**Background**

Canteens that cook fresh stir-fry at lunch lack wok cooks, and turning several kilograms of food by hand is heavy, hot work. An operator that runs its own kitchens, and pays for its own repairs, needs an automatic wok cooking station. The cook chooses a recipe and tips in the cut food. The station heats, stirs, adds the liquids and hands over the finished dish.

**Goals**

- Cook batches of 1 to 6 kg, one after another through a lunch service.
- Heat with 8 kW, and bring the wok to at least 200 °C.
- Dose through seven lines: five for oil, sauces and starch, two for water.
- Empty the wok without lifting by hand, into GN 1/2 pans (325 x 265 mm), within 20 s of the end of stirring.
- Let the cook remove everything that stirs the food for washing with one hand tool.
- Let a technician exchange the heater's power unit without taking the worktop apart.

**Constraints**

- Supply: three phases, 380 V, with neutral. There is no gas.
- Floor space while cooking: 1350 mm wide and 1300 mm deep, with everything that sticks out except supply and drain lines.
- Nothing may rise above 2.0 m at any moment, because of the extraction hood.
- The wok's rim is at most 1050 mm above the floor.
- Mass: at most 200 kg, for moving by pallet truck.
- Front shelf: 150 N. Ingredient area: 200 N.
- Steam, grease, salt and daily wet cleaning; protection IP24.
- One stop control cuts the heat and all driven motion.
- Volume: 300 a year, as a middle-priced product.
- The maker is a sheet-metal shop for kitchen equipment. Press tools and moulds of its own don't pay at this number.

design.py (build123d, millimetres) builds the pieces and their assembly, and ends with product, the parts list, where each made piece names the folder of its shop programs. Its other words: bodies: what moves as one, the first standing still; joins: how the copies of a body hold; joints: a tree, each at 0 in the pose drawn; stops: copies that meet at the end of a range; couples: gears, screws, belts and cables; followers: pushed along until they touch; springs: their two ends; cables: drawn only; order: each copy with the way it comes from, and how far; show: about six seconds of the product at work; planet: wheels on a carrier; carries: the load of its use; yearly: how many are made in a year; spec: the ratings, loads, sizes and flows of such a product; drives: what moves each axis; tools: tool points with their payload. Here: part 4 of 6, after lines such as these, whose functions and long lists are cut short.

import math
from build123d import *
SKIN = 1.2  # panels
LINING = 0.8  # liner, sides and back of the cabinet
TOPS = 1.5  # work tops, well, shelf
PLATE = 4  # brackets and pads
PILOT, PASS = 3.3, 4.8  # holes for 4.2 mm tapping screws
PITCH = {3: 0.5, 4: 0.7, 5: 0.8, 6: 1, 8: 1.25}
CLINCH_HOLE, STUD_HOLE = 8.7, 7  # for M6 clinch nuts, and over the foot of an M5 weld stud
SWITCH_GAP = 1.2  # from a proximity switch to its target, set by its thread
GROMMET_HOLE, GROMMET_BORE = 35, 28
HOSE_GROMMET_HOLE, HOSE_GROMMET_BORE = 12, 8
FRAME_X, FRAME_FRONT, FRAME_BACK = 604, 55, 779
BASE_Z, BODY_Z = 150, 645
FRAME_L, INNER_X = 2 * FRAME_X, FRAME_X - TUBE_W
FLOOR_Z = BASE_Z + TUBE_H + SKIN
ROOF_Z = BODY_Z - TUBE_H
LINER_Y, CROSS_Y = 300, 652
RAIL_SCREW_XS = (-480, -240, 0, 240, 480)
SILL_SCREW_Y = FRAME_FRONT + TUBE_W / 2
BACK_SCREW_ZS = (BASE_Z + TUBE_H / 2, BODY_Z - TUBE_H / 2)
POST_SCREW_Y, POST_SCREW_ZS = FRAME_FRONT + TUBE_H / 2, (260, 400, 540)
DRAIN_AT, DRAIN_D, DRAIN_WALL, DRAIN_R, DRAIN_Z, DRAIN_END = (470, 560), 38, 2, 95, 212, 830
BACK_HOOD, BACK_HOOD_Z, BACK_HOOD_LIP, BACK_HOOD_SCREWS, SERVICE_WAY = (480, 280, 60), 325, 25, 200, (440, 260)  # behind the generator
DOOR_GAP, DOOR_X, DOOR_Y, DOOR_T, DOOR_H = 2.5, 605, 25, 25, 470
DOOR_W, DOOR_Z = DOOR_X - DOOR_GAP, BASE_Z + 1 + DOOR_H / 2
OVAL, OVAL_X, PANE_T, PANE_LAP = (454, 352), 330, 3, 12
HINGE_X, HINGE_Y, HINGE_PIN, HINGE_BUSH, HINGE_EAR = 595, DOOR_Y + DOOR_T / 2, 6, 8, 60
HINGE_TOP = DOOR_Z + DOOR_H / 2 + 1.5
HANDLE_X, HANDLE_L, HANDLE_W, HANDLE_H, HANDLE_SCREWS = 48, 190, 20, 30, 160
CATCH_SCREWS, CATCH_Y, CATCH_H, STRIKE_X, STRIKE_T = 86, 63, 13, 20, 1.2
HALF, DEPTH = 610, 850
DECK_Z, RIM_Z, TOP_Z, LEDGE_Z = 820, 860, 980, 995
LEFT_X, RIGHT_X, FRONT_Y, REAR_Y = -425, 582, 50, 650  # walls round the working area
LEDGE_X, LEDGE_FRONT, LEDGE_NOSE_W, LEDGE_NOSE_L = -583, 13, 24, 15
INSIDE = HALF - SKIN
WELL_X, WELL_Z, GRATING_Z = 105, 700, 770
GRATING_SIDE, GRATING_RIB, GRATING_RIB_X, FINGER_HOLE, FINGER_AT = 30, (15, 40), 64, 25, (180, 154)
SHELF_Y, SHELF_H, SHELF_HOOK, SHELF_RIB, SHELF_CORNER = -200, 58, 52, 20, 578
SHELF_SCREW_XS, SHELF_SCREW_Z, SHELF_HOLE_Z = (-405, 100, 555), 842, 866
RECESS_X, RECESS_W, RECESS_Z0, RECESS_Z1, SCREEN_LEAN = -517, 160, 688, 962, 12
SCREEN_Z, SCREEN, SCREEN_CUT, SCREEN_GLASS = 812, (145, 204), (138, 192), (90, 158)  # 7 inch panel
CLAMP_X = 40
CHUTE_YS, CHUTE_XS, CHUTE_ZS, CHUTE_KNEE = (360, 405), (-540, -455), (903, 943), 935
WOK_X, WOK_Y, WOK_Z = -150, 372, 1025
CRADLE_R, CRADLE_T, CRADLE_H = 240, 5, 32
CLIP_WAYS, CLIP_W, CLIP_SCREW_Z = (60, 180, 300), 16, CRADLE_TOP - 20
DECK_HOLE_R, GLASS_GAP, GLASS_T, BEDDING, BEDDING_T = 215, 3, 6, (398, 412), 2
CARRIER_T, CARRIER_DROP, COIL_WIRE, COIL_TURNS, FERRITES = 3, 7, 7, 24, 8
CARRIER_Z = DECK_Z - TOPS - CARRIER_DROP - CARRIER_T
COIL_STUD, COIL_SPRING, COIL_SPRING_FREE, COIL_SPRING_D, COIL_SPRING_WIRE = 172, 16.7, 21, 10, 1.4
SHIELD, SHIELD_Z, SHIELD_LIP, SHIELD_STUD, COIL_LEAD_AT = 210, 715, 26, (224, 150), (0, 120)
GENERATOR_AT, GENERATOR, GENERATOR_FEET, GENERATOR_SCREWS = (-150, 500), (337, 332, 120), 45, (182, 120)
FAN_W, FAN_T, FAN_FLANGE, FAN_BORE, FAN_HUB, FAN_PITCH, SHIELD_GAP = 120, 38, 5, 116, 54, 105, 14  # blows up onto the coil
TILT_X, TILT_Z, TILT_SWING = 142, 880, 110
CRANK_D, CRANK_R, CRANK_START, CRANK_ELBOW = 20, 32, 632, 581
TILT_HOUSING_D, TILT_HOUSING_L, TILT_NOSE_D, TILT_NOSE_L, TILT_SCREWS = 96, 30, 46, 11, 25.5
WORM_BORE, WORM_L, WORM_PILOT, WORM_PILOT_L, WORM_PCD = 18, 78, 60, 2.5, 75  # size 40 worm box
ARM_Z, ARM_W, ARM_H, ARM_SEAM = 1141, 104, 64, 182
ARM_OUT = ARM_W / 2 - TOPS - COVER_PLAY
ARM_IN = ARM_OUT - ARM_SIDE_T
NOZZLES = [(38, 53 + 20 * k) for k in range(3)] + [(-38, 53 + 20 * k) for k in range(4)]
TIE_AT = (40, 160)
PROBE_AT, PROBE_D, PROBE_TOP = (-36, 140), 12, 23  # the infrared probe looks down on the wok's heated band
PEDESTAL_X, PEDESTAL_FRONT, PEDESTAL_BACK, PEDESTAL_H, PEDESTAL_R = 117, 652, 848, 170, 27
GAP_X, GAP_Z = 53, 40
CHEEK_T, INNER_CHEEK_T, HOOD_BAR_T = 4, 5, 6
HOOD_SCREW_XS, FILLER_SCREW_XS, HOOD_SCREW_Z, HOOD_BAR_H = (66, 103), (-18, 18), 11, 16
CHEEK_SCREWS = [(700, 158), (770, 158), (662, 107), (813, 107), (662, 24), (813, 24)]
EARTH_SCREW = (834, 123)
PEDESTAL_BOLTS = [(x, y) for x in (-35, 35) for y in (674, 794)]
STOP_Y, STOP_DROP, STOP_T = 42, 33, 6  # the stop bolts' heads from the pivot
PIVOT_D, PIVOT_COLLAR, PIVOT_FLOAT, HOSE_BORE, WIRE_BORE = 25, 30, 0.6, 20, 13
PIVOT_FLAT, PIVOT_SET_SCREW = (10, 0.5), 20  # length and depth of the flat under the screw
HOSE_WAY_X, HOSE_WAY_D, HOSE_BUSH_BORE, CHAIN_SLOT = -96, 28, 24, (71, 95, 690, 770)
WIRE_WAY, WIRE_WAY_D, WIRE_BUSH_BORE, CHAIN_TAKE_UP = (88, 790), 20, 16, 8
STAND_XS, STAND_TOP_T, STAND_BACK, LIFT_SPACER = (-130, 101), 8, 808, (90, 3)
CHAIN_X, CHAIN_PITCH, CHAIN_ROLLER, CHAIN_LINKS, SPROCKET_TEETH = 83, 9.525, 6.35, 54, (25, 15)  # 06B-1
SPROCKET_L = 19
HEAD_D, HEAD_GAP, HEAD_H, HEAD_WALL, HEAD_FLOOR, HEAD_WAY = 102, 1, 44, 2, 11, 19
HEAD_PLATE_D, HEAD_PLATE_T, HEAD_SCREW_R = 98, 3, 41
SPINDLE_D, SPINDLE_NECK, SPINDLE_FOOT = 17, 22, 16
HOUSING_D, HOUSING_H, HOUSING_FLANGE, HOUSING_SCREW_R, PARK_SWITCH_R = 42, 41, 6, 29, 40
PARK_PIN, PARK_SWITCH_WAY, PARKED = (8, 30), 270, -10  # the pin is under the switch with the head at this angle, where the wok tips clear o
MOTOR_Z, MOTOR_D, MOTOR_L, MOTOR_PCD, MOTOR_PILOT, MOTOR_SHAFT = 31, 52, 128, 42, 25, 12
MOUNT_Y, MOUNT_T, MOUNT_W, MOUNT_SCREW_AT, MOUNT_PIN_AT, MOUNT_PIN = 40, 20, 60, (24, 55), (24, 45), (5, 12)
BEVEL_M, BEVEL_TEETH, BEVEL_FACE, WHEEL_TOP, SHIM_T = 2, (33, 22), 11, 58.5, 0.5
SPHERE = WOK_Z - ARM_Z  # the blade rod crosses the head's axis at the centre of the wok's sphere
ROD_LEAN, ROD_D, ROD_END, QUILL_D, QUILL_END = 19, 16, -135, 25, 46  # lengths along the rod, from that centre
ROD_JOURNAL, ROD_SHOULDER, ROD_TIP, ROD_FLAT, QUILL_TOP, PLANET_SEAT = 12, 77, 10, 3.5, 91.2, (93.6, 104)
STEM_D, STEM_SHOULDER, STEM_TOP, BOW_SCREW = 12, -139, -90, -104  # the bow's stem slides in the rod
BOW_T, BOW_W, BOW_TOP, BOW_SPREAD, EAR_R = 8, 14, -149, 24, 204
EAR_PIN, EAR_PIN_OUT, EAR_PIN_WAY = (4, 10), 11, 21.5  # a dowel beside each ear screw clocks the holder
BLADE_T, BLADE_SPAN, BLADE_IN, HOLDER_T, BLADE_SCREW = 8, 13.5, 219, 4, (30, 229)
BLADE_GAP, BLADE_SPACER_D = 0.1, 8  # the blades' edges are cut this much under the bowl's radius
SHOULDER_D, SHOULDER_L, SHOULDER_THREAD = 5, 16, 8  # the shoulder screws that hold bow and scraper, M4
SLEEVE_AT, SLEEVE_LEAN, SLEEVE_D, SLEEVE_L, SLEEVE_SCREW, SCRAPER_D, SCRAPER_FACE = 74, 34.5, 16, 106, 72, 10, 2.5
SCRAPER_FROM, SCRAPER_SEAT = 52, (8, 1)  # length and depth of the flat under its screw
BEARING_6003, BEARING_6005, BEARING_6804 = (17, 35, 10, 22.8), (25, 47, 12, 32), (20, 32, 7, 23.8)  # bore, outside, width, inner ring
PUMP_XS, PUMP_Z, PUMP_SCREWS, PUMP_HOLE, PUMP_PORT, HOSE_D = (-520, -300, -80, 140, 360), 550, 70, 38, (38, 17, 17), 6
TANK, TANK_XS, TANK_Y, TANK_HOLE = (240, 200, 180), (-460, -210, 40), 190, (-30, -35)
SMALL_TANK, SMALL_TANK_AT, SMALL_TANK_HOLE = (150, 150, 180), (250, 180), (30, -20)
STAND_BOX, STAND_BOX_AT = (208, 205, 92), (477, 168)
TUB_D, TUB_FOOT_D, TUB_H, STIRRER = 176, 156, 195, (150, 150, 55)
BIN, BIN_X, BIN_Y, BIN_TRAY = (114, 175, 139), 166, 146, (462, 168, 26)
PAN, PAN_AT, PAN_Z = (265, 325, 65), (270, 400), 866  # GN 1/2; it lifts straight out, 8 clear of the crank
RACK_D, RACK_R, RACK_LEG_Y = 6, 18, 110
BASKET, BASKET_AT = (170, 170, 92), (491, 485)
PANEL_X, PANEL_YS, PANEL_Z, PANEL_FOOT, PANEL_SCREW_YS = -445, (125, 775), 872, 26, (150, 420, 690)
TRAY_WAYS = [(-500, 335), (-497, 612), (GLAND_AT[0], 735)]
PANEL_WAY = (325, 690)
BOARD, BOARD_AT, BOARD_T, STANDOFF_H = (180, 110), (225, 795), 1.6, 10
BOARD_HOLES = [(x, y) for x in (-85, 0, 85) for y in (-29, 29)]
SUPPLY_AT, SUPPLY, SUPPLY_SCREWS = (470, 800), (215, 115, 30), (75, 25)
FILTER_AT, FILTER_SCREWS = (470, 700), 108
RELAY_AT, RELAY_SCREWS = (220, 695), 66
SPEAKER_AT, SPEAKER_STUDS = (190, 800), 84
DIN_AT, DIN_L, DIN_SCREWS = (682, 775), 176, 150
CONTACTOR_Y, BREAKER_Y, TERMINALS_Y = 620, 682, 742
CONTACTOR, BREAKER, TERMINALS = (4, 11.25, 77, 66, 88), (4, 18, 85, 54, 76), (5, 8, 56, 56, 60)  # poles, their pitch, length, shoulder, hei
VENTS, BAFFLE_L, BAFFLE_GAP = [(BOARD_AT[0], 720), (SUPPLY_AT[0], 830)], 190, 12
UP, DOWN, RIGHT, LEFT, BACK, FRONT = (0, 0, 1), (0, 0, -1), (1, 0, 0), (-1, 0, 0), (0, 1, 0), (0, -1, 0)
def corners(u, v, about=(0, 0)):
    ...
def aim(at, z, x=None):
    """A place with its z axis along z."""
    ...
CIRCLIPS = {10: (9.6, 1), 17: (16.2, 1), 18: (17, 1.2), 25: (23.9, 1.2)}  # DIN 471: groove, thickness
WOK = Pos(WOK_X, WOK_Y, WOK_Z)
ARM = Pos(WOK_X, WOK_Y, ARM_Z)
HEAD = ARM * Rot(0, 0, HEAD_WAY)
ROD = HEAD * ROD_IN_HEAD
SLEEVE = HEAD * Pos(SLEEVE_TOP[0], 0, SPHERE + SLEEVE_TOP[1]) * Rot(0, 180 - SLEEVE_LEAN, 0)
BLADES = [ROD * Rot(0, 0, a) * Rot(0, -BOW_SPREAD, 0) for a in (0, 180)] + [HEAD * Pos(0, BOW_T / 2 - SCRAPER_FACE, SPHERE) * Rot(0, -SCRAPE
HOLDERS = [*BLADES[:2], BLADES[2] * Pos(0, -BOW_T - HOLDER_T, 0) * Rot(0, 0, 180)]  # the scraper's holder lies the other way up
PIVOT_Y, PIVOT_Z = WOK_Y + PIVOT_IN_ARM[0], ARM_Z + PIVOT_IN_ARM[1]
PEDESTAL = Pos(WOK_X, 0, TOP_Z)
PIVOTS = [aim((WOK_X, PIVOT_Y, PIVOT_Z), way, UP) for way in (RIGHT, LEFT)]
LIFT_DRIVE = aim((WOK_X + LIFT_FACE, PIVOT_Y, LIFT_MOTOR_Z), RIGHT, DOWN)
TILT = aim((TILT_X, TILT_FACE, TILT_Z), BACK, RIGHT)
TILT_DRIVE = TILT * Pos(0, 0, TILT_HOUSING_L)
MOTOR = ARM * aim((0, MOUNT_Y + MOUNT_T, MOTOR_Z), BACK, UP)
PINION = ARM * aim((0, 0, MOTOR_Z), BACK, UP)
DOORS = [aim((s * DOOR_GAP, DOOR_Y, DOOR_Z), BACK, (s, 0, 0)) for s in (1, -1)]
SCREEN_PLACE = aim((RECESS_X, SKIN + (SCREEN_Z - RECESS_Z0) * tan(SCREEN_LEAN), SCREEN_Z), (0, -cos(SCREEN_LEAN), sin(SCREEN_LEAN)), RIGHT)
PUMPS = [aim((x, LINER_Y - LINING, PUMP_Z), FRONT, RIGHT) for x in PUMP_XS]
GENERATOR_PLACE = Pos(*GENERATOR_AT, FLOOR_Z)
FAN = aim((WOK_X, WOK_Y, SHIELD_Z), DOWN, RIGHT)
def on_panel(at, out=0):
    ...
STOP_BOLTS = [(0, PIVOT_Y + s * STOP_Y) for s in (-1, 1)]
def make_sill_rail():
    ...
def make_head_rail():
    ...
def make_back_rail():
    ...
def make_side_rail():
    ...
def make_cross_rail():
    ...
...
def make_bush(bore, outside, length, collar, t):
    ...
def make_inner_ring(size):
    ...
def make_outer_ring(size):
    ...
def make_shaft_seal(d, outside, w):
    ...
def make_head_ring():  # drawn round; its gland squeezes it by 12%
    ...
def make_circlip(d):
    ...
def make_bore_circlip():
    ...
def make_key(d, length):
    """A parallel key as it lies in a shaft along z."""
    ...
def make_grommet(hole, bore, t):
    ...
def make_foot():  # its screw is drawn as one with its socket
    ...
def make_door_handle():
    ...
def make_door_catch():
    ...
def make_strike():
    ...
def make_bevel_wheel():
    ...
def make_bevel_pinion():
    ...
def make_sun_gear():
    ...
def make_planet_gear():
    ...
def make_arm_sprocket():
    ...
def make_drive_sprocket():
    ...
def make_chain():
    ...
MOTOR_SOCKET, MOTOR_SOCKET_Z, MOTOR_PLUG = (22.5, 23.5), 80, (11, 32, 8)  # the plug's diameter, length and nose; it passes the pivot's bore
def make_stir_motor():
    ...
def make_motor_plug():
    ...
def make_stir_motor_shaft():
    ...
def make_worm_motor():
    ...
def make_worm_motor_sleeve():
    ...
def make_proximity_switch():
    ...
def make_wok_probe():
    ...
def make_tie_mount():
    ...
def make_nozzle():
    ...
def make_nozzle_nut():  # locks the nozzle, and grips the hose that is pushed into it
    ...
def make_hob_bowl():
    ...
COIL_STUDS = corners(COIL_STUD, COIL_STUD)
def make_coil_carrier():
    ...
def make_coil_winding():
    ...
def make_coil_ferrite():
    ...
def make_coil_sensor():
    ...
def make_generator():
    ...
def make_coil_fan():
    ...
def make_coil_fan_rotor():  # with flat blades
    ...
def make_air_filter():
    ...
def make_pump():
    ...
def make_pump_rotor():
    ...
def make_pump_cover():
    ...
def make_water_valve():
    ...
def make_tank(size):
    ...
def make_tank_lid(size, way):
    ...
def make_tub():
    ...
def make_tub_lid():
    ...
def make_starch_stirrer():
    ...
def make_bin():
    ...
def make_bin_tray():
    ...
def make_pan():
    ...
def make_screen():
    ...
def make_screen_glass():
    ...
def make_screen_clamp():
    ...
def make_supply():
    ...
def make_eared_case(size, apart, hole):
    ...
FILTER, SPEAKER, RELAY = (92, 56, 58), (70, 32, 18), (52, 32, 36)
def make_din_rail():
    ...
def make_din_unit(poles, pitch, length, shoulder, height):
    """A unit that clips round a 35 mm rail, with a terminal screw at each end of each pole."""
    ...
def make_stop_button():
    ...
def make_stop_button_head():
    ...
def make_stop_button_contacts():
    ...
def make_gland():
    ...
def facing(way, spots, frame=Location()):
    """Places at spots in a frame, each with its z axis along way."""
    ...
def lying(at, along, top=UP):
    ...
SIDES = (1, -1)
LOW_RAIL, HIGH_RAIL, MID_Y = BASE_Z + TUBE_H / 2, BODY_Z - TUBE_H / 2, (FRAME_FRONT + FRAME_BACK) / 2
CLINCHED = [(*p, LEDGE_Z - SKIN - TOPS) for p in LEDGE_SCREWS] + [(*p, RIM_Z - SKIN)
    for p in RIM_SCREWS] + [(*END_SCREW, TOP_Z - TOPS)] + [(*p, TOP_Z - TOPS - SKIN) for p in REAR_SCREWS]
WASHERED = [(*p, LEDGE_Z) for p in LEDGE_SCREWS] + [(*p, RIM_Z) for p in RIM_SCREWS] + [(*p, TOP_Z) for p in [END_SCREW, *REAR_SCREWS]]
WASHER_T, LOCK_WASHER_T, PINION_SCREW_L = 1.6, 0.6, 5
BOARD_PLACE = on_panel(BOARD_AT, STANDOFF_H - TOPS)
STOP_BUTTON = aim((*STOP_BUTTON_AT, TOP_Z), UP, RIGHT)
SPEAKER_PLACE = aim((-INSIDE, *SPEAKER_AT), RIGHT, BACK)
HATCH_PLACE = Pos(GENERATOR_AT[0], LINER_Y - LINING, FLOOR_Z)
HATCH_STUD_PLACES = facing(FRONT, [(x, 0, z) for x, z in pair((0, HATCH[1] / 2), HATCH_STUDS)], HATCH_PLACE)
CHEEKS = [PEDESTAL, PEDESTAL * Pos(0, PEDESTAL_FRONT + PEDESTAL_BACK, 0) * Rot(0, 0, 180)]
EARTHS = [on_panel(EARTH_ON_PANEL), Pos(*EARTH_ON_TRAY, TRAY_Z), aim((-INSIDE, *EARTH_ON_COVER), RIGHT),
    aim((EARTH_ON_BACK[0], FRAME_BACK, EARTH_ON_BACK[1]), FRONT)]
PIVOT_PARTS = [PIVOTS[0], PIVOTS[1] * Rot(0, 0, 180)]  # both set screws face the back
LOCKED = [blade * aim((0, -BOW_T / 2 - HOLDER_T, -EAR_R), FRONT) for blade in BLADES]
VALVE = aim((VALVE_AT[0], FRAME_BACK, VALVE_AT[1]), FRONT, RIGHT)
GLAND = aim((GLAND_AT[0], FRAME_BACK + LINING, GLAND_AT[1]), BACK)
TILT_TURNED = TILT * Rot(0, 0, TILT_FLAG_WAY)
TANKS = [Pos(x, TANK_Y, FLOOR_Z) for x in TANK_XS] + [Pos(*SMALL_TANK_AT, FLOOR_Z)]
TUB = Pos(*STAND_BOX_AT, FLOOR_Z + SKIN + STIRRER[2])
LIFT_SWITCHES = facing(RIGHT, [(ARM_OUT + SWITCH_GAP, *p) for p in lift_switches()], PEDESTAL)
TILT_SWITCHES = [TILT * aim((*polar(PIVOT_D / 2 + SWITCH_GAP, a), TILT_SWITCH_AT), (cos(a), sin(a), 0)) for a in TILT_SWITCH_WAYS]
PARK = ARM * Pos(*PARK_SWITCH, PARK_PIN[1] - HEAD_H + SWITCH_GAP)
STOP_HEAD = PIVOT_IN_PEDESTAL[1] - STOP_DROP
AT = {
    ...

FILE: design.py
    "Recess side": [Pos(RECESS_X + RECESS_W / 2, 0, 0), Pos(RECESS_X - RECESS_W / 2 - SKIN, 0, 0)],
    "Chute side": [Pos(0, CHUTE_YS[1], 0), Pos(0, CHUTE_YS[0] - SKIN, 0)],
    "Stand leg": [PEDESTAL * Pos(x, 0, 0) for x in STAND_XS],
    "Floor screw": facing(UP, [(x, SILL_SCREW_Y, FLOOR_Z) for x in RAIL_SCREW_XS]),
    "Liner screw": [aim((s * (INNER_X - LINING), POST_SCREW_Y, z), (-s, 0, 0)) for s in SIDES for z in POST_SCREW_ZS],
    "Back screw": facing(BACK, [(x, FRAME_BACK + t + LINING * ((x, z) in UNDER_THE_HOOD), z) for t, z in zip((LINING, LINING + SKIN), BACK_SCREW_ZS)
        for x in RAIL_SCREW_XS]),
    "Back hood nut": facing(FRONT, [(x, FRAME_BACK, z) for x, z in BACK_HOOD_NUTS]),
    "Back hood screw": facing(BACK, [(x, FRAME_BACK + 2 * LINING, z) for x, z in BACK_HOOD_NUTS]),
    "Splash baffle": [Pos(-INSIDE, *p) for p in VENTS],
    "Hatch stud": HATCH_STUD_PLACES,
    "Hatch nut": [place * Pos(0, 0, SKIN) for place in HATCH_STUD_PLACES],
    "Left cover screw": facing(LEFT, [(-HALF, *p) for p in COVER_SCREWS]),
    "Shelf screw": facing(BACK, [(x, FRONT_Y + TOPS, SHELF_SCREW_Z) for x in SHELF_SCREW_XS]),
    "Clinch nut": facing(DOWN, CLINCHED),
    "Top washer": facing(UP, WASHERED),
    "Top screw": facing(UP, WASHERED, Pos(0, 0, WASHER_T)),
    # doors
    "Pane": [door * Pos(OVAL_X - DOOR_GAP, 0, SKIN) for door in DOORS],
    "Door handle": [door * aim((HANDLE_X - DOOR_GAP, 0, 0), DOWN, RIGHT) for door in DOORS],
    "Handle screw": [door * Pos(HANDLE_X - DOOR_GAP, s * HANDLE_SCREWS / 2, SKIN) for door in DOORS for s in SIDES],
    "Strike": [aim((s * STRIKE_X, DOOR_Y + DOOR_T, ROOF_Z - CATCH_H / 2), BACK, RIGHT) for s in SIDES],
    "Hinge bush": [aim((s * HINGE_X, HINGE_Y, DOOR_Z + end * DOOR_H / 2), (0, 0, end)) for s in SIDES for end in SIDES],
    "Hinge pin": [aim((s * HINGE_X, HINGE_Y, z), (0, 0, way)) for z, way in ((BASE_Z - PLATE, 1), (HINGE_TOP + PLATE, -1)) for s in SIDES],
    "Catch screw": facing(DOWN, [(s * CATCH_SCREWS / 2, CATCH_Y, ROOF_Z - 3) for s in SIDES]),
    # hob
    "Coil stud": facing(DOWN, [(WOK_X + x, WOK_Y + y, DECK_Z - TOPS) for x, y in COIL_STUDS]),
    "Coil spring": facing(DOWN, [(WOK_X + x, WOK_Y + y, CARRIER_Z) for x, y in COIL_STUDS]),
    "Coil nut": facing(DOWN, [(WOK_X + x, WOK_Y + y, CARRIER_Z - COIL_SPRING) for x, y in COIL_STUDS]),
    "Coil ferrite": [WOK * Rot(0, 0, 360 * (k + 0.5) / FERRITES) for k in range(FERRITES)],
    "Shield stud": facing(DOWN, [(*p, DECK_Z - TOPS) for p in corners(*SHIELD_STUD, (WOK_X, WOK_Y))]),
    "Shield nut": facing(DOWN, [(*p, DECK_Z - 2 * TOPS) for p in corners(*SHIELD_STUD, (WOK_X, WOK_Y))]),
    "Fan screw": facing(DOWN, [(*p, -TOPS) for p in FAN_SCREWS], FAN),
    "Fan nut": facing(UP, [(*p, FAN_FLANGE) for p in FAN_SCREWS], FAN),
    "Floor nut": facing(DOWN, [(*p, FLOOR_Z - SKIN) for p in GENERATOR_HOLES]),
    "Generator screw": facing(UP, [(*p, FLOOR_Z + 2) for p in GENERATOR_HOLES]),
    # wok and tilt
    "Wok handle": [WOK * grip for grip in GRIPS],
    "Handle rivet": [WOK * rivet for rivet in RIVETS],
    "Wok clip": [WOK * Rot(0, 0, a) for a in CLIP_WAYS],
    "Clip screw": [WOK * Rot(0, 0, a) * aim((CRADLE_R + CRADLE_T + TOPS, 0, CLIP_SCREW_Z), RIGHT) for a in CLIP_WAYS],
    "Tilt wall screw": facing(FRONT, [(x, REAR_Y, z) for x, z in TILT_WALL_HOLES]),
    "Tilt motor screw": facing(DOWN, [(*p, TILT_COUNTERBORE) for p in WORM_HOLES], TILT),
    "Tilt switch": TILT_SWITCHES,
    "Tilt switch nut": [place * Pos(0, 0, (TILT_HOUSING_D - PIVOT_D) / 2 - SWITCH_GAP) for place in TILT_SWITCHES],
    # pedestal and lift
    "Hood bar": [cheek * Pos(0, y, 0) for cheek in CHEEKS for y in (CHEEK_FRONT + HOOD_BAR_T / 2, CHEEK_BACK - HOOD_BAR_T / 2)],
    "Cheek nut": facing(LEFT, [(CHEEK_X, *EARTH_SCREW)], PEDESTAL),
    "Cheek cover": [PEDESTAL * Pos(x, 0, 0) for x in (PEDESTAL_X, -PEDESTAL_X - SKIN)],
    "Cheek screw": [PEDESTAL * aim((s * (PEDESTAL_X + SKIN), *p), (s, 0, 0)) for s in SIDES for p in CHEEK_SCREWS],
    "Hood screw": [cheek * aim((x, y, HOOD_SCREW_Z), way) for cheek in CHEEKS for y, way in ((PEDESTAL_FRONT, FRONT), (PEDESTAL_BACK, BACK))
        for x in HOOD_SCREW_XS] + facing(FRONT, [(x, PEDESTAL_FRONT, HOOD_SCREW_Z) for x in FILLER_SCREW_XS], PEDESTAL),
    "Earth washer": facing(RIGHT, [(PEDESTAL_X, *EARTH_SCREW)], PEDESTAL),
    "Earth screw": facing(RIGHT, [(PEDESTAL_X + WASHER_T, *EARTH_SCREW)], PEDESTAL),
    "Pedestal washer": facing(UP, [(*p, PLATE) for p in PEDESTAL_BOLTS], PEDESTAL),
    "Pedestal bolt": facing(UP, [(*p, PLATE + WASHER_T) for p in PEDESTAL_BOLTS], PEDESTAL),
    "Stop bolt": facing(UP, [(*p, STOP_HEAD - STOP_BOLT[1]) for p in STOP_BOLTS], PEDESTAL),
    "Stop nut": facing(UP, [(*p, PLATE) for p in STOP_BOLTS], PEDESTAL),
    "Pivot housing": [pivot * Pos(0, 0, GAP_X) for pivot in PIVOTS],
    "Pivot bearing": [pivot * Pos(0, 0, PIVOT_BEARING) for pivot in PIVOTS],
    "Pivot screw": [pivot * Pos(*p, GAP_X + PIVOT_FLANGE[1]) for pivot in PIVOTS for p in PIVOT_SCREWS],
    "Hub screw": [hub * aim((0, PIVOT_FLAT[1] - PIVOT_D / 2 - PIVOT_SET_SCREW, HUB_SCREW), FRONT) for hub in PIVOT_PARTS],
    "Lift switch": LIFT_SWITCHES,
    "Lift switch nut": [place * Pos(0, 0, GAP_X + INNER_CHEEK_T - ARM_OUT - SWITCH_GAP) for place in LIFT_SWITCHES],
    "Lift motor washer": facing(DOWN, [(*p, -LIFT_SPACER[1] - PLATE) for p in WORM_HOLES], LIFT_DRIVE),
    "Lift motor screw": facing(DOWN, [(*p, -LIFT_SPACER[1] - PLATE - WASHER_T) for p in WORM_HOLES], LIFT_DRIVE),
    "Lift circlip": [LIFT_DRIVE * Pos(0, 0, z) for z in (LIFT_SPROCKET - CIRCLIPS[WORM_BORE][1], WORM_L - WORM_PILOT_L)],
    # arm and head
    "Arm side": [ARM * Pos(x, 0, 0) for x in (ARM_IN, -ARM_OUT)],
    "Arm screw": [ARM * aim((s * ARM_W / 2, *p), (s, 0, 0)) for s in SIDES for p in ARM_SCREWS],
    "Nozzle": [ARM * Pos(*p, 0) for p in NOZZLES],
    "Nozzle nut": [ARM * Pos(*p, PLATE) for p in NOZZLES],
    "Motor screw": facing(DOWN, [(*p, -MOUNT_T) for p in MOTOR_SCREWS], MOTOR),
    "Mount screw": facing(DOWN, [(*p, 0) for p in MOUNT_SCREWS], ARM),
    "Mount pin": facing(UP, [(*p, 0.3) for p in MOUNT_PINS], ARM),
    "Housing screw": facing(UP, [(*p, PLATE) for p in HOUSING_SCREWS], ARM),
    "Spindle bearing": [ARM * Pos(0, 0, z) for z in (0, HOUSING_H - BEARING_6003[2])],
    "Wheel shim": [HEAD * Pos(0, 0, z) for z in (HOUSING_H, WHEEL_TOP - SHIM_T)],
    "Head screw": facing(DOWN, [(*p, PLATE_TOP - HEAD_PLATE_T) for p in HEAD_SCREWS], HEAD),
    "Blade spring": [ROD * Pos(0, 0, STEM_TOP), SLEEVE * Pos(0, 0, SLEEVE_FLOOR)],
    "Ear pin": [blade * aim((s * HOLDER_PIN[0], -BOW_T / 2 - HOLDER_T, HOLDER_PIN[1]), BACK) for blade, s in zip(BLADES, (1, 1, -1))],
    "Lock washer": LOCKED,
    "Ear screw": [place * Pos(0, 0, LOCK_WASHER_T) for place in LOCKED],
    "Blade screw": [blade * aim((x, -BOW_T / 2 - HOLDER_T, z), FRONT) for blade in BLADES for x, z in BLADE_SCREWS],
    "Blade spacer": [blade * aim((x, -BLADE_T / 2, z), BACK) for blade in BLADES for x, z in BLADE_SCREWS],
    "Blade nut": [blade * aim((x, BLADE_T / 2, z), BACK) for blade in BLADES for x, z in BLADE_SCREWS],
    "Bow screw": [ROD * aim((0, SHOULDER_L / 2, BOW_SCREW), FRONT)],
    "Bow nut": [ROD * aim((0, SHOULDER_L / 2, BOW_SCREW), BACK, UP)],  # with a flat toward its stop
    "Sleeve screw": [SLEEVE * aim((SCRAPER_D / 2 - SCRAPER_SEAT[1], 0, SLEEVE_SCREW), RIGHT)],
    "Pinion screw": [PINION * aim((0, MOTOR_SHAFT / 2 + PINION_SCREW_L, PINION_SCREW), BACK)],
    # dosing and vessels
    "Pump stud": [pump * Pos(0, s * PUMP_SCREWS / 2, 0) for pump in PUMPS for s in SIDES],
    "Pump nut": [pump * Pos(0, s * PUMP_SCREWS / 2, 3) for pump in PUMPS for s in SIDES],
    "Hose grommet": facing(DOWN, [(*p, ROOF_Z - 0.5) for p in PUMP_WAYS]) + facing(FRONT, [(STIRRER_WAY[0], LINER_Y, STIRRER_WAY[1])]),
    "Valve screw": facing(BACK, [(x, FRAME_BACK + LINING, z) for x, z in VALVE_HOLES]),
    "Bin": [Pos(BIN_X + k * (BIN[0] + 0.5), BIN_Y, GRATING_Z + 3) for k in range(4)],
    "Grating rib": [Pos(*GRATING_AT, GRATING_Z - SKIN) * Rot(0, 0, a) * Pos(GRATING_RIB_X, 0, 0) for a in (0, 180)],
    "Rack leg": [Pos(*p, WELL_Z + TOPS) for p in corners(RACK_X, RACK_LEG_Y, PAN_AT)],
    # controls
    "Grommet": facing(UP, [(*p, BODY_Z) for p in TRAY_WAYS]) + facing(RIGHT, [(PANEL_X, *PANEL_WAY)]) + facing(UP,
        [(WOK_X + COIL_LEAD_AT[0], WOK_Y + COIL_LEAD_AT[1], SHIELD_Z)]),
    "Panel screw": facing(DOWN, [(*p, BODY_Z) for p in PANEL_SCREWS]),
    "Standoff": [on_panel(p, -TOPS) for p in STANDOFFS],
    "Board screw": [BOARD_PLACE * Pos(*p, BOARD_T) for p in BOARD_HOLES],
    "Supply screw": facing(RIGHT, [(PANEL_X, *p) for p in SUPPLY_HOLES]),
    "Speaker stud": [SPEAKER_PLACE * Pos(*p, 0) for p in pair((0, 0), SPEAKER_STUDS)],
    "Speaker nut": [SPEAKER_PLACE * Pos(*p, 1.5) for p in pair((0, 0), SPEAKER_STUDS)],
    "Earth stud": EARTHS,
    "Earth lug": [place * Pos(0, 0, 1) for place in EARTHS],
    "Earth nut": [place * Pos(0, 0, 2) for place in EARTHS],
    "Unit screw": [on_panel(p, TOPS) for p in SUPPLY_TRAY_HOLES + pair(FILTER_AT, FILTER_SCREWS) + pair(RELAY_AT, RELAY_SCREWS)]
    + [on_panel(p, 1) for p in pair(DIN_AT, DIN_SCREWS)],
    "Screen clamp": [SCREEN_PLACE * Rot(0, 0, a) * Pos(s * CLAMP_X, SCREEN_CUT[1] / 2 - 0.2, 0) for a in (0, 180) for s in SIDES],
}

if __name__ == "__main__":
    tapping, washer, clinch_nut, bin_ = make_tapping_screw(), make_ring(6.4, 12, WASHER_T), make_clinch_nut(), make_bin()
    button_3x6, button_4x5, button_4x6, button_4x8, button_4x16 = (make_button_screw(*size) for size in ((3, 6), (4, 5), (4, 6), (4, 8), (4, 16)))
    button_5x8, button_5x10, button_5x12, button_5x20, button_5x25 = (make_button_screw(5, length) for length in (8, 10, 12, 20, 25))
    cap_5x10, cap_5x16, cap_6x10, cap_6x16, cap_6x20, cap_8x16 = (make_cap_screw(*size) for size in ((5, 10), (5, 16), (6, 10), (6, 16), (6, 20), (8, 16)))
    shoulder_screw, small_lock_nut, weld_nut = make_shoulder_screw(), make_nut(4, 7, 3.2, collar=1), make_nut(6, 11, 5)
    flange_nut, lock_nut, switch_nut, switch = make_nut(5, 8, 5, seat=11.8), make_nut(5, 8, 4.7, collar=1.5, seat=11.8), make_nut(8, 13,
        4), make_proximity_switch()
    worm_motor, worm_sleeve, worm_key, worm_circlip = make_worm_motor(), make_worm_motor_sleeve(), make_key(WORM_BORE, WORM_KEY), make_circlip(WORM_BORE)
    inner_6005, outer_6005, short_stud = make_inner_ring(BEARING_6005), make_outer_ring(BEARING_6005), make_weld_stud(10)

    def spread(piece, places):
        return [place * piece for place in places]

    assembly = Compound(children=[
        lying((0, SILL_SCREW_Y, LOW_RAIL), RIGHT) * make_sill_rail(),  # Sill rail-1
        lying((0, SILL_SCREW_Y, HIGH_RAIL), RIGHT) * make_head_rail(),  # Head rail-1
        *spread(make_back_rail(), AT["Back rail"]),  # Back rail
        *spread(make_side_rail(), AT["Side rail"]),  # Side rail
        *spread(make_cross_rail(), AT["Cross rail"]),  # Cross rail
        *spread(make_front_post(), AT["Front post"]),  # Front post
        *spread(make_rear_post(), AT["Rear post"]),  # Rear post
        *spread(make_hinge_pad(), AT["Hinge pad"]),  # Hinge pad
        *spread(make_leg_pad(), AT["Leg pad"]),  # Leg pad
        *spread(make_hinge_plate(), AT["Hinge plate"]),  # Hinge plate
        *spread(make_leg(), AT["Leg"]),  # Leg
        *spread(make_foot(), AT["Foot"]),  # Foot
        *spread(make_side_panel(), AT["Side panel"]),  # Side panel
        Location() * make_floor(),  # Floor-1
        *spread(tapping, AT["Floor screw"]),  # Floor screw
        LINER * make_liner(),  # Liner-1
        *spread(tapping, AT["Liner screw"]),  # Liner screw
        HATCH_PLACE * make_filter_hatch(),  # Filter hatch-1
        *spread(short_stud, AT["Hatch stud"]),  # Hatch stud
        *spread(flange_nut, AT["Hatch nut"]),  # Hatch nut
        Location() * make_back_panel(),  # Back panel-1
        *spread(tapping, AT["Back screw"]),  # Back screw
        aim((GENERATOR_AT[0], FRAME_BACK + LINING + BACK_HOOD[2], BACK_HOOD_Z), FRONT, UP) * make_back_hood(),  # Back hood-1
        *spread(weld_nut, AT["Back hood nut"]),  # Back hood nut
        *spread(cap_6x10, AT["Back hood screw"]),  # Back hood screw
        *spread(make_door(), DOORS),  # Door
        *spread(make_pane(), AT["Pane"]),  # Pane
        *spread(make_door_handle(), AT["Door handle"]),  # Door handle
        *spread(button_4x6, AT["Handle screw"]),  # Handle screw
        *spread(make_strike(), AT["Strike"]),  # Strike
        *spread(make_bush(HINGE_PIN + 0.08, HINGE_BUSH, 3, 12, 1), AT["Hinge bush"]),  # Hinge bush
        *spread(make_dowel(HINGE_PIN, 12), AT["Hinge pin"]),  # Hinge pin
        Pos(0, CATCH_Y, ROOF_Z) * make_door_catch(),  # Door catch-1
        *spread(tapping, AT["Catch screw"]),  # Catch screw
        Location() * make_apron(),  # Apron-1
        Location() * make_screen_plate(),  # Screen plate-1
        *spread(make_recess_side(), AT["Recess side"]),  # Recess side
        Location() * make_left_top(),  # Left top-1
        Pos(LEDGE_X - TOPS - LEDGE_NOSE_W / 2, 0, TOP_Z + LEDGE_H / 2) * make_ledge_nose(),  # Ledge nose-1

        Pos(LEDGE_X - TOPS, DEPTH, TOP_Z) * make_ledge_back(),  # Ledge back-1
        Location() * make_chute_floor(),  # Chute floor-1
        *spread(make_chute_side(), AT["Chute side"]),  # Chute side
        Location() * make_rear_top(),  # Rear top-1
        Location() * make_right_side(),  # Right side-1
        Location() * make_left_cover(),  # Left cover-1
        *spread(make_splash_baffle(), AT["Splash baffle"]),  # Splash baffle
        *spread(tapping, AT["Left cover screw"]),  # Left cover screw
        Location() * make_rear_cover(),  # Rear cover-1
        *spread(clinch_nut, AT["Clinch nut"]),  # Clinch nut
        *spread(washer, AT["Top washer"]),  # Top washer
        *spread(cap_6x10, AT["Top screw"]),  # Top screw
        Location() * make_deck(),  # Deck-1
        Location() * make_well(),  # Well-1
        Pos(*DRAIN_AT, WELL_Z) * make_drain_pipe(),  # Drain pipe-1
        Location() * make_shelf(),  # Shelf-1
        Pos((LEFT_X + SHELF_CORNER) / 2, FRONT_Y / 2 - 5, RIM_Z + SHELF_RIB / 2) * make_shelf_rib(),  # Shelf rib-1
        *spread(tapping, AT["Shelf screw"]),  # Shelf screw
        Pos(*GRATING_AT, GRATING_Z) * make_grating(),  # Grating-1
        *spread(make_grating_rib(), AT["Grating rib"]),  # Grating rib
        Pos(*BASKET_AT, GRATING_Z) * make_basket(),  # Basket-1
        Pos(*PAN_AT, RACK_Z) * make_rack_hoop(),  # Rack hoop-1
        *spread(make_rack_leg(), AT["Rack leg"]),  # Rack leg
        Pos(*PAN_AT, PAN_Z) * make_pan(),  # Pan-1
        Pos(BIN_X + 1.5 * (BIN[0] + 0.5), BIN_Y + 4, GRATING_Z) * make_bin_tray(),  # Bin tray-1
        *spread(bin_, AT["Bin"]),  # Bin
        *spread(make_tank(TANK), TANKS[:3]),  # Tank
        *spread(make_tank_lid(TANK, TANK_HOLE), [place * Pos(0, 0, TANK[2]) for place in TANKS[:3]]),  # Tank lid
        TANKS[3] * make_tank(SMALL_TANK),  # Small tank-1
        TANKS[3] * Pos(0, 0, SMALL_TANK[2]) * make_tank_lid(SMALL_TANK, SMALL_TANK_HOLE),  # Small tank lid-1
        Pos(*STAND_BOX_AT, FLOOR_Z) * make_tub_box(),  # Tub box-1
        Pos(*STAND_BOX_AT, FLOOR_Z + STAND_BOX[2]) * make_tub_box_lid(),  # Tub box lid-1
        Pos(*STAND_BOX_AT, FLOOR_Z + SKIN) * make_starch_stirrer(),  # Starch stirrer-1
        TUB * make_tub(),  # Tub-1
        TUB * Pos(0, 0, TUB_H) * make_tub_lid(),  # Tub lid-1
        *spread(make_pump(), PUMPS),  # Pump
        *spread(make_pump_rotor(), PUMPS),  # Pump rotor
        *spread(make_pump_cover(), PUMPS),  # Pump cover
        *spread(short_stud, AT["Pump stud"]),  # Pump stud
        *spread(lock_nut, AT["Pump nut"]),  # Pump nut
        *spread(make_grommet(HOSE_GROMMET_HOLE, HOSE_GROMMET_BORE, LINING), AT["Hose grommet"]),  # Hose grommet
        VALVE * make_water_valve(),  # Water valve-1
        *spread(button_4x8, AT["Valve screw"]),  # Valve screw
        Pos(WOK_X, WOK_Y, DECK_Z) * make_hob_ring(),  # Hob ring-1
        WOK * Pos(0, 0, GLASS_TOP) * make_ring(*BEDDING, BEDDING_T),  # Bowl bedding-1
        WOK * make_hob_bowl(),  # Hob bowl-1
        WOK * make_coil_carrier(),  # Coil carrier-1
        WOK * make_coil_winding(),  # Coil winding-1
        *spread(make_coil_ferrite(), AT["Coil ferrite"]),  # Coil ferrite
        WOK * make_coil_sensor(),  # Coil sensor-1
        *spread(make_weld_stud(35), AT["Coil stud"]),  # Coil stud
        *spread(make_coil_spring(), AT["Coil spring"]),  # Coil spring
        *spread(lock_nut, AT["Coil nut"]),  # Coil nut
        Pos(WOK_X, WOK_Y, SHIELD_Z) * make_coil_shield(),  # Coil shield-1
        *spread(short_stud, AT["Shield stud"]),  # Shield stud
        *spread(flange_nut, AT["Shield nut"]),  # Shield nut
        FAN * make_coil_fan(),  # Coil fan-1
        FAN * make_coil_fan_rotor(),  # Coil fan rotor-1
        *spread(button_4x16, AT["Fan screw"]),  # Fan screw
        *spread(small_lock_nut, AT["Fan nut"]),  # Fan nut
        GENERATOR_PLACE * make_generator(),  # Generator-1
        GENERATOR_PLACE * make_air_filter(),  # Air filter-1
        *spread(clinch_nut, AT["Floor nut"]),  # Floor nut
        *spread(cap_6x10, AT["Generator screw"]),  # Generator screw
        WOK * make_wok(),  # Wok-1
        *spread(make_wok_handle(), AT["Wok handle"]),  # Wok handle
        *spread(make_handle_rivet(), AT["Handle rivet"]),  # Handle rivet
        WOK * make_cradle_ring(),  # Cradle ring-1
        *spread(make_wok_clip(), AT["Wok clip"]),  # Wok clip
        *spread(button_5x8, AT["Clip screw"]),  # Clip screw
        Pos(TILT_X, CRANK_START, TILT_Z) * make_crank(),  # Crank-1
        Pos(BRACE_FOOT) * Rot(0, 0, BRACE_ANGLE) * make_brace(),  # Brace-1
        TILT_TURNED * make_tilt_shaft(),  # Tilt shaft-1
        TILT_TURNED * Pos(0, 0, WORM_START + WORM_L / 2) * worm_key,  # Tilt key-1
        TILT_TURNED * Pos(0, 0, WORM_START + WORM_L) * worm_circlip,  # Tilt circlip-1
        Location() * make_tilt_bracket(),  # Tilt bracket-1
        TILT * make_tilt_housing(),  # Tilt housing-1
        TILT * Pos(0, 0, 0.5 - TILT_NOSE_L) * make_shaft_seal(PIVOT_D, 40, 7),  # Tilt seal-1
        TILT * Pos(0, 0, TILT_SEAT) * inner_6005,  # Tilt bearing inner-1
        TILT * Pos(0, 0, TILT_SEAT) * outer_6005,  # Tilt bearing outer-1
        TILT * Pos(0, 0, TILT_CLIP) * make_bore_circlip(),  # Tilt bearing circlip-1
        TILT_DRIVE * worm_motor,  # Tilt motor-1
        TILT_TURNED * Pos(0, 0, TILT_HOUSING_L) * worm_sleeve,  # Tilt motor sleeve-1
        *spread(cap_6x20, AT["Tilt motor screw"]),  # Tilt motor screw
        *spread(make_button_screw(6, 16), AT["Tilt wall screw"]),  # Tilt wall screw
        *spread(switch, AT["Tilt switch"]),  # Tilt switch
        *spread(switch_nut, AT["Tilt switch nut"]),  # Tilt switch nut
        *spread(make_stand_leg(), AT["Stand leg"]),  # Stand leg
        PEDESTAL * make_stand_top(),  # Stand top-1
        PEDESTAL * make_pedestal_base(),  # Pedestal base-1
        PEDESTAL * Pos(HOSE_WAY_X, PIVOT_Y, STAND_TOP) * make_grommet(HOSE_WAY_D, HOSE_BUSH_BORE, PLATE - STAND_TOP),  # Hose bush-1
        PEDESTAL * Pos(*WIRE_WAY, STAND_TOP) * make_grommet(WIRE_WAY_D, WIRE_BUSH_BORE, PLATE - STAND_TOP),  # Wire bush-1
        *spread(make_hood_bar(), AT["Hood bar"]),  # Hood bar
        PEDESTAL * Pos(0, CHEEK_FRONT + HOOD_BAR_T / 2, 0) * make_filler_bar(),  # Filler bar-1
        PEDESTAL * Pos(GAP_X, 0, 0) * make_drive_cheek(),  # Drive cheek-1
        PEDESTAL * Pos(-GAP_X - INNER_CHEEK_T, 0, 0) * make_hose_cheek(),  # Hose cheek-1
        PEDESTAL * Pos(-PEDESTAL_X, 0, 0) * make_outer_cheek(),  # Outer cheek-1
        PEDESTAL * Pos(CHEEK_X, 0, 0) * make_earth_cheek(),  # Earth cheek-1
        *spread(weld_nut, AT["Cheek nut"]),  # Cheek nut
        *spread(make_pedestal_hood(), CHEEKS),  # Pedestal hood
        PEDESTAL * make_hood_filler(),  # Hood filler-1
        *spread(button_5x8, AT["Hood screw"]),  # Hood screw
        *spread(make_cheek_cover(), AT["Cheek cover"]),  # Cheek cover
        *spread(button_4x8, AT["Cheek screw"]),  # Cheek screw
        *spread(washer, AT["Earth washer"]),  # Earth washer
        *spread(make_cap_screw(6, 12), AT["Earth screw"]),  # Earth screw
        *spread(make_ring(8.4, 16, WASHER_T), AT["Pedestal washer"]),  # Pedestal washer
        *spread(cap_8x16, AT["Pedestal bolt"]),  # Pedestal bolt
        *spread(make_stop_bolt(), AT["Stop bolt"]),  # Stop bolt
        *spread(make_nut(8, 13, 6.8), AT["Stop nut"]),  # Stop nut
        *spread(make_pivot_housing(), AT["Pivot housing"]),  # Pivot housing
        *spread(make_shaft_seal(PIVOT_COLLAR, BEARING_6005[1], 7), AT["Pivot housing"]),  # Pivot seal
        *spread(inner_6005, AT["Pivot bearing"]),  # Pivot bearing inner
        *spread(outer_6005, AT["Pivot bearing"]),  # Pivot bearing outer
        *spread(cap_5x10, AT["Pivot screw"]),  # Pivot screw
        PIVOTS[0] * make_drive_pivot(),  # Drive pivot-1
        PIVOT_PARTS[1] * make_hose_pivot(),  # Hose pivot-1
        PIVOTS[0] * Pos(0, 0, PIVOT_KEYS[0][0]) * make_key(PIVOT_D, PIVOT_KEYS[0][1]),  # Hub key-1
        PIVOTS[0] * Pos(0, 0, PIVOT_KEYS[1][0]) * make_key(PIVOT_D, PIVOT_KEYS[1][1]),  # Pivot key-1
        *spread(make_set_screw(PIVOT_SET_SCREW), AT["Hub screw"]),  # Hub screw
        PIVOTS[0] * make_arm_sprocket(),  # Arm sprocket-1
        PIVOTS[0] * Pos(0, 0, SPROCKET_START + SPROCKET_L) * make_circlip(PIVOT_D),  # Pivot circlip-1
        aim((WOK_X + CHAIN_X, PIVOT_Y, PIVOT_Z), RIGHT, DOWN) * make_chain(),  # Chain-1
        LIFT_DRIVE * worm_motor,  # Lift motor-1
        LIFT_DRIVE * worm_sleeve,  # Lift motor sleeve-1
        LIFT_DRIVE * make_lift_spacer(),  # Lift spacer-1
        *spread(washer, AT["Lift motor washer"]),  # Lift motor washer
        *spread(cap_6x16, AT["Lift motor screw"]),  # Lift motor screw
        LIFT_DRIVE * make_lift_shaft(),  # Lift shaft-1
        LIFT_DRIVE * Pos(0, 0, LIFT_KEYS[0][0]) * make_key(WORM_BORE, LIFT_KEYS[0][1]),  # Sprocket key-1
        LIFT_DRIVE * Pos(0, 0, LIFT_KEYS[1][0]) * worm_key,  # Lift key-1
        LIFT_DRIVE * make_drive_sprocket(),  # Drive sprocket-1
        *spread(worm_circlip, AT["Lift circlip"]),  # Lift circlip
        *spread(switch, AT["Lift switch"]),  # Lift switch
        *spread(switch_nut, AT["Lift switch nut"]),  # Lift switch nut
        *spread(make_arm_side(), AT["Arm side"]),  # Arm side
        *spread(make_arm_hub(), PIVOT_PARTS),  # Arm hub
        ARM * make_arm_wrap(),  # Arm wrap-1
        ARM * make_arm_floor(),  # Arm floor-1
        Pos(WOK_X - STOP_T / 2, PIVOT_Y, PIVOT_Z) * make_stop_cam(),  # Stop cam-1
        ARM * make_arm_cover_band(),  # Arm cover band-1
        ARM * make_arm_cover_top(),  # Arm cover top-1
        ARM * make_cover_seal(),  # Cover seal-1
        *spread(button_4x6, AT["Arm screw"]),  # Arm screw
        *spread(make_nozzle(), AT["Nozzle"]),  # Nozzle
        *spread(make_nozzle_nut(), AT["Nozzle nut"]),  # Nozzle nut
        ARM * Pos(*PROBE_AT, 0) * make_wok_probe(),  # Wok probe-1
        ARM * Pos(*TIE_AT, PLATE) * make_tie_mount(),  # Tie mount-1
        ARM * aim((*TIE_AT, 0), DOWN) * button_4x8,  # Tie screw-1
        ARM * Pos(0, MOUNT_Y, MOTOR_Z) * make_motor_mount(),  # Motor mount-1
        *spread(make_dowel(*MOUNT_PIN), AT["Mount pin"]),  # Mount pin
        *spread(button_5x12, AT["Mount screw"]),  # Mount screw
        MOTOR * make_stir_motor(),  # Stir motor-1
        MOTOR * make_stir_motor_shaft(),  # Stir motor shaft-1
        MOTOR * Pos(*MOTOR_SOCKET, MOTOR_SOCKET_Z) * make_motor_plug(),  # Motor plug-1
        *spread(button_5x25, AT["Motor screw"]),  # Motor screw
        PINION * Pos(0, 0, MOUNT_Y) * make_inner_ring(BEARING_6804),  # Pinion bearing inner-1
        PINION * Pos(0, 0, MOUNT_Y) * make_outer_ring(BEARING_6804),  # Pinion bearing outer-1
        PINION * make_bevel_pinion(),  # Bevel pinion-1
        *spread(make_set_screw(PINION_SCREW_L), AT["Pinion screw"]),  # Pinion screw
        ARM * make_spindle_housing(),  # Spindle housing-1
        *spread(make_inner_ring(BEARING_6003), AT["Spindle bearing"]),  # Spindle bearing inner
        *spread(make_outer_ring(BEARING_6003), AT["Spindle bearing"]),  # Spindle bearing outer
        ARM * Pos(0, 0, (RING_GROOVE[1] + RING_GROOVE[2]) / 2) * make_head_ring(),  # Head O-ring-1
        ARM * Pos(0, 0, SPHERE) * make_sun_gear(),  # Sun gear-1
        *spread(cap_5x16, AT["Housing screw"]),  # Housing screw
        PARK * switch,  # Park switch-1
        ARM * Pos(*PARK_SWITCH, PLATE) * switch_nut,  # Park switch nut-1
        HEAD * make_spindle(),  # Spindle-1
        HEAD * make_spindle_spacer(),  # Spindle spacer-1
        *spread(make_ring(SPINDLE_D + 0.1, SPINDLE_NECK, SHIM_T), AT["Wheel shim"]),  # Wheel shim
        HEAD * Pos(0, 0, SPINDLE_KEY[0]) * make_key(SPINDLE_D, SPINDLE_KEY[1]),  # Spindle key-1
        HEAD * Pos(0, 0, MOTOR_Z) * make_bevel_wheel(),  # Bevel wheel-1
        HEAD * Pos(0, 0, WHEEL_TOP) * make_circlip(SPINDLE_D),  # Spindle circlip-1
        HEAD * make_head_cup(),  # Head cup-1
        HEAD * Pos(*PARK_PIN_AT, -HEAD_H) * make_dowel(*PARK_PIN),  # Park pin-1
        HEAD * make_head_plate(),  # Head plate-1
        HEAD * make_head_gasket(),  # Head gasket-1
        *spread(button_4x8, AT["Head screw"]),  # Head screw
        ROD * make_quill(),  # Quill-1
        ROD * Pos(0, 0, QUILL_TOP) * make_bush(ROD_JOURNAL, BUSH_D, BUSH_L, BUSH_FLANGE, BUSH_FLANGE_T),  # Rod bush-1
        ROD * Pos(0, 0, QUILL_BUSH_Z) * make_ring(*QUILL_BUSH),  # Quill bush-1
        ROD * Pos(0, 0, QUILL_END) * make_shaft_seal(*ROD_SEAL),  # Rod seal-1
        ROD * make_blade_rod(),  # Blade rod-1
        ROD * make_nut_stop(),  # Nut stop-1
        ROD * make_planet_gear(),  # Planet gear-1
        ROD * Pos(0, 0, PLANET_SEAT[1]) * make_circlip(ROD_TIP),  # Rod circlip-1
        ROD * make_bow(),  # Bow-1
        ROD * make_bow_stem(),  # Bow stem-1
        *spread(shoulder_screw, AT["Bow screw"]),  # Bow screw
        *spread(small_lock_nut, AT["Bow nut"]),  # Bow nut
        *spread(make_blade_spring(), AT["Blade spring"]),  # Blade spring
        SLEEVE * make_scraper_sleeve(),  # Scraper sleeve-1
        SLEEVE * make_scraper_rod(),  # Scraper rod-1
        *spread(shoulder_screw, AT["Sleeve screw"]),  # Sleeve screw
        *spread(make_blade_holder(), HOLDERS),  # Blade holder
        *spread(make_blade(), BLADES),  # Blade
        *spread(make_ring(5.3, 9, LOCK_WASHER_T), AT["Lock washer"]),  # Lock washer
        *spread(button_5x10, AT["Ear screw"]),  # Ear screw
        *spread(make_dowel(*EAR_PIN), AT["Ear pin"]),  # Ear pin
        *spread(make_ring(5.3, BLADE_SPACER_D, BLADE_T), AT["Blade spacer"]),  # Blade spacer
        *spread(button_5x20, AT["Blade screw"]),  # Blade screw
        *spread(lock_nut, AT["Blade nut"]),  # Blade nut
        Location() * make_control_tray(),  # Control tray-1
        Location() * make_control_panel(),  # Control panel-1
        *spread(tapping, AT["Panel screw"]),  # Panel screw
        *spread(make_grommet(GROMMET_HOLE, GROMMET_BORE, TOPS), AT["Grommet"]),  # Grommet
        *spread(make_ring(3, 4.2, STANDOFF_H), AT["Standoff"]),  # Standoff
        BOARD_PLACE * make_controller_board(),  # Controller board-1
        *spread(button_3x6, AT["Board screw"]),  # Board screw
        on_panel(SUPPLY_AT) * make_supply_tray(),  # Supply tray-1
        on_panel(SUPPLY_AT, TOPS) * make_supply(),  # Power supply-1
        *spread(button_4x5, AT["Supply screw"]),  # Supply screw
        on_panel(FILTER_AT) * make_eared_case(FILTER, FILTER_SCREWS, PASS),  # Mains filter-1
        on_panel(RELAY_AT) * make_eared_case(RELAY, RELAY_SCREWS, PASS),  # Motor relay-1
        SPEAKER_PLACE * make_eared_case(SPEAKER, SPEAKER_STUDS, STUD_HOLE),  # Speaker-1
        *spread(short_stud, AT["Speaker stud"]),  # Speaker stud
        *spread(flange_nut, AT["Speaker nut"]),  # Speaker nut
        on_panel(DIN_AT) * make_din_rail(),  # DIN rail-1
        *spread(tapping, AT["Unit screw"]),  # Unit screw
        on_panel((CONTACTOR_Y, DIN_AT[1])) * make_din_unit(*CONTACTOR),  # Contactor-1
        on_panel((BREAKER_Y, DIN_AT[1])) * make_din_unit(*BREAKER),  # Breaker-1
        on_panel((TERMINALS_Y, DIN_AT[1])) * make_din_unit(*TERMINALS),  # Terminals-1
        *spread(short_stud, AT["Earth stud"]),  # Earth stud
        *spread(make_ring(5.3, 11, 1), AT["Earth lug"]),  # Earth lug
        *spread(flange_nut, AT["Earth nut"]),  # Earth nut
        SCREEN_PLACE * make_screen(),  # Screen-1
        SCREEN_PLACE * make_screen_glass(),  # Screen glass-1
        *spread(make_screen_clamp(), AT["Screen clamp"]),  # Screen clamp
        STOP_BUTTON * make_stop_button(),  # Stop button-1
        STOP_BUTTON * make_stop_button_head(),  # Stop button head-1
        STOP_BUTTON * Pos(0, 0, -TOPS - 6) * make_ring(22, 29, 6),  # Stop button nut-1
        STOP_BUTTON * make_stop_button_contacts(),  # Stop button contacts-1
        GLAND * make_gland(),  # Gland-1
        GLAND * Pos(0, 0, -LINING - 6) * make_nut(25, 32, 6),  # Gland nut-1
    ])


# ---- The product
def each(name, first=1, last=None):
    """The copies of a piece: all that AT places, or those from first to last."""
    return [f"{name}-{k}" for k in range(first, (last or len(AT[name])) + 1)]


def one(*names):
    return [f"{name}-1" for name in names]


def made(material, finish, *names, **more):
    return {name: {"folder": name.lower().replace(" ", "_"), "material": material, "finish": finish, **more} for name in names}


def standard(what, *names, **more):
    return {name: {"bought": what, "finish": STAINLESS, **more} for name in names}


def unit(what, material, finish, grams, *names, **more):
    return {name: {"bought": what, "material": material, "finish": finish, "grams": grams, **more} for name in names}


def thread(d, start, end, male=False, pitch=None):
    return {"male": male, "d": d, "pitch": pitch or PITCH[d], "from": list(start), "to": list(end)}


def threads(d, spots, z0, z1, **more):
    return [thread(d, (*p, z0), (*p, z1), **more) for p in spots]


S304, STAINLESS, RUBBER, MILKY = "stainless steel 304", "stainless steel", "black rubber", "#d3dadc plastic"
LIFT_MOTOR, TILT_MOTOR = (f"worm gear motor size 40 with planetary first stage, 24 V 2.5 A, 45 W at 3000 rpm, {ratio}:1, {torque} N m, 18 mm hollow shaft"
    for ratio, torque in ((600, 34), (900, 48)))
STIR_MOTOR = "planetary gear motor 52 mm, brushless 24 V 75 W with built-in driver and socket, 80:1"
COIL_FAN = "axial fan 120 x 120 x 38, 24 V 7 W, 185 m3/h, ball bearings"
PUMP = "peristaltic pump with gear motor, 24 V 15 W, 300 rpm, with push-in ports for 6 mm hose"
HEATER = "induction wok coil 8 kW for 500 mm woks, with ferrites, thermistor and thermal cut-out"
GENERATOR_KIT = "induction generator 380 V 8 kW, RS-485, with fan"
TOUCH_PANEL = "touch panel 7 inch, 24 V 8 W, RS-485"
STOP = "latching red mushroom stop switch for a 22 mm hole, IP66 with its gasket, two NC contacts in series, 24 V 3 A"
PIECES = {
    **made(S304, STAINLESS, "Sill rail", "Head rail", "Back rail", "Side rail", "Cross rail", "Front post", "Rear post", "Hinge pad", "Leg pad", "Hinge plate",
        "Leg", "Side panel", "Floor", "Liner", "Filter hatch", "Back panel", "Back hood", "Door"),
    **made(S304, STAINLESS, "Apron", "Screen plate", "Recess side", "Left top", "Chute floor", "Chute side", "Rear top", "Right side", "Left cover",
        "Ledge nose", "Ledge back", "Splash baffle", "Rear cover", "Deck", "Well", "Drain pipe", "Shelf", "Shelf rib"),
    **made(S304, STAINLESS, "Grating", "Basket", "Rack hoop", "Rack leg", "Tub box", "Tub box lid", "Control tray", "Control panel", "Supply tray", "Hob ring",
        "Grating rib", "Wok handle", "Cradle ring", "Wok clip", "Crank", "Brace", "Tilt shaft", "Tilt bracket"),
    **made(S304, STAINLESS, "Stand leg", "Stand top", "Pedestal base", "Hood bar", "Drive cheek", "Hose cheek", "Outer cheek", "Earth cheek", "Pedestal hood",
        "Filler bar", "Hood filler", "Cheek cover", "Drive pivot", "Hose pivot", "Lift shaft", "Lift spacer"),
    **made(S304, STAINLESS, "Arm side", "Arm hub", "Arm wrap", "Arm floor", "Stop cam", "Arm cover band", "Arm cover top", "Spindle", "Head cup", "Head plate",
        "Quill", "Blade rod", "Bow stem", "Bow", "Scraper sleeve", "Scraper rod", "Blade holder"),
    **made(S304, STAINLESS, "Tilt housing", "Pivot housing", "Spindle housing", "Nut stop"),
    **made("aluminium 6061-T6", "aluminium", "Motor mount", "Spindle spacer"),
    **made("aluminium 5052-H32", "aluminium", "Coil shield"),
    **made("stainless steel 430", STAINLESS, "Wok"),
    **made("acrylic", "clear", "Pane"),
    **made("PTFE", "white plastic", "Blade"),
    **made("silicone", RUBBER, "Head gasket"),
    **made(S304, STAINLESS, "Coil spring", "Blade spring"),
    **made("FR4", "green", "Controller board"),
    **standard("TAPPING 4.2x9.5", "Floor screw", "Liner screw", "Back screw", "Catch screw", "Left cover screw", "Shelf screw", "Panel screw", "Unit screw"),
    **standard("ISO7380 M3x6", "Board screw"),
    **standard("ISO7380 M4x5", "Supply screw"),
    **standard("ISO7380 M4x6", "Handle screw", "Arm screw"),
    **standard("ISO7380 M4x8", "Valve screw", "Cheek screw", "Head screw", "Tie screw"),
    **standard("ISO7380 M4x16", "Fan screw"),
    **standard("ISO7380 M5x8", "Hood screw", "Clip screw"),
    **standard("ISO7380 M5x10", "Ear screw"),
    **standard("ISO7380 M5x12", "Mount screw"),

    **standard("ISO7380 M5x20", "Blade screw"),
    **standard("ISO7380 M5x25", "Motor screw"),
    **standard("ISO7380 M6x16", "Tilt wall screw"),
    **standard("ISO4762 M5x10", "Pivot screw"),
    **standard("ISO4762 M5x16", "Housing screw"),
    **standard("ISO4762 M6x10", "Top screw", "Generator screw", "Back hood screw"),
    **standard("ISO4762 M6x12", "Earth screw"),
    **standard("ISO4762 M6x16", "Lift motor screw"),
    **standard("ISO4762 M6x20", "Tilt motor screw"),
    **standard("ISO4762 M8x16", "Pedestal bolt"),
    **standard("ISO4017 M8x50", "Stop bolt"),
    **standard(f"ISO4026 M5x{PINION_SCREW_L}", "Pinion screw"),
    **standard(f"ISO4026 M5x{PIVOT_SET_SCREW}", "Hub screw"),
    **standard("ISO4032 M8", "Stop nut"),
    **standard("ISO4035 M8x1", "Tilt switch nut", "Lift switch nut", "Park switch nut"),
    **standard("ISO7089 M6", "Top washer", "Earth washer", "Lift motor washer"),
    **standard("ISO7089 M8", "Pedestal washer"),
    **standard("ISO2338 6x12", "Hinge pin"),
    **standard(f"ISO2338 {MOUNT_PIN[0]}x{MOUNT_PIN[1]}", "Mount pin"),
    **standard(f"ISO2338 {EAR_PIN[0]}x{EAR_PIN[1]}", "Ear pin"),
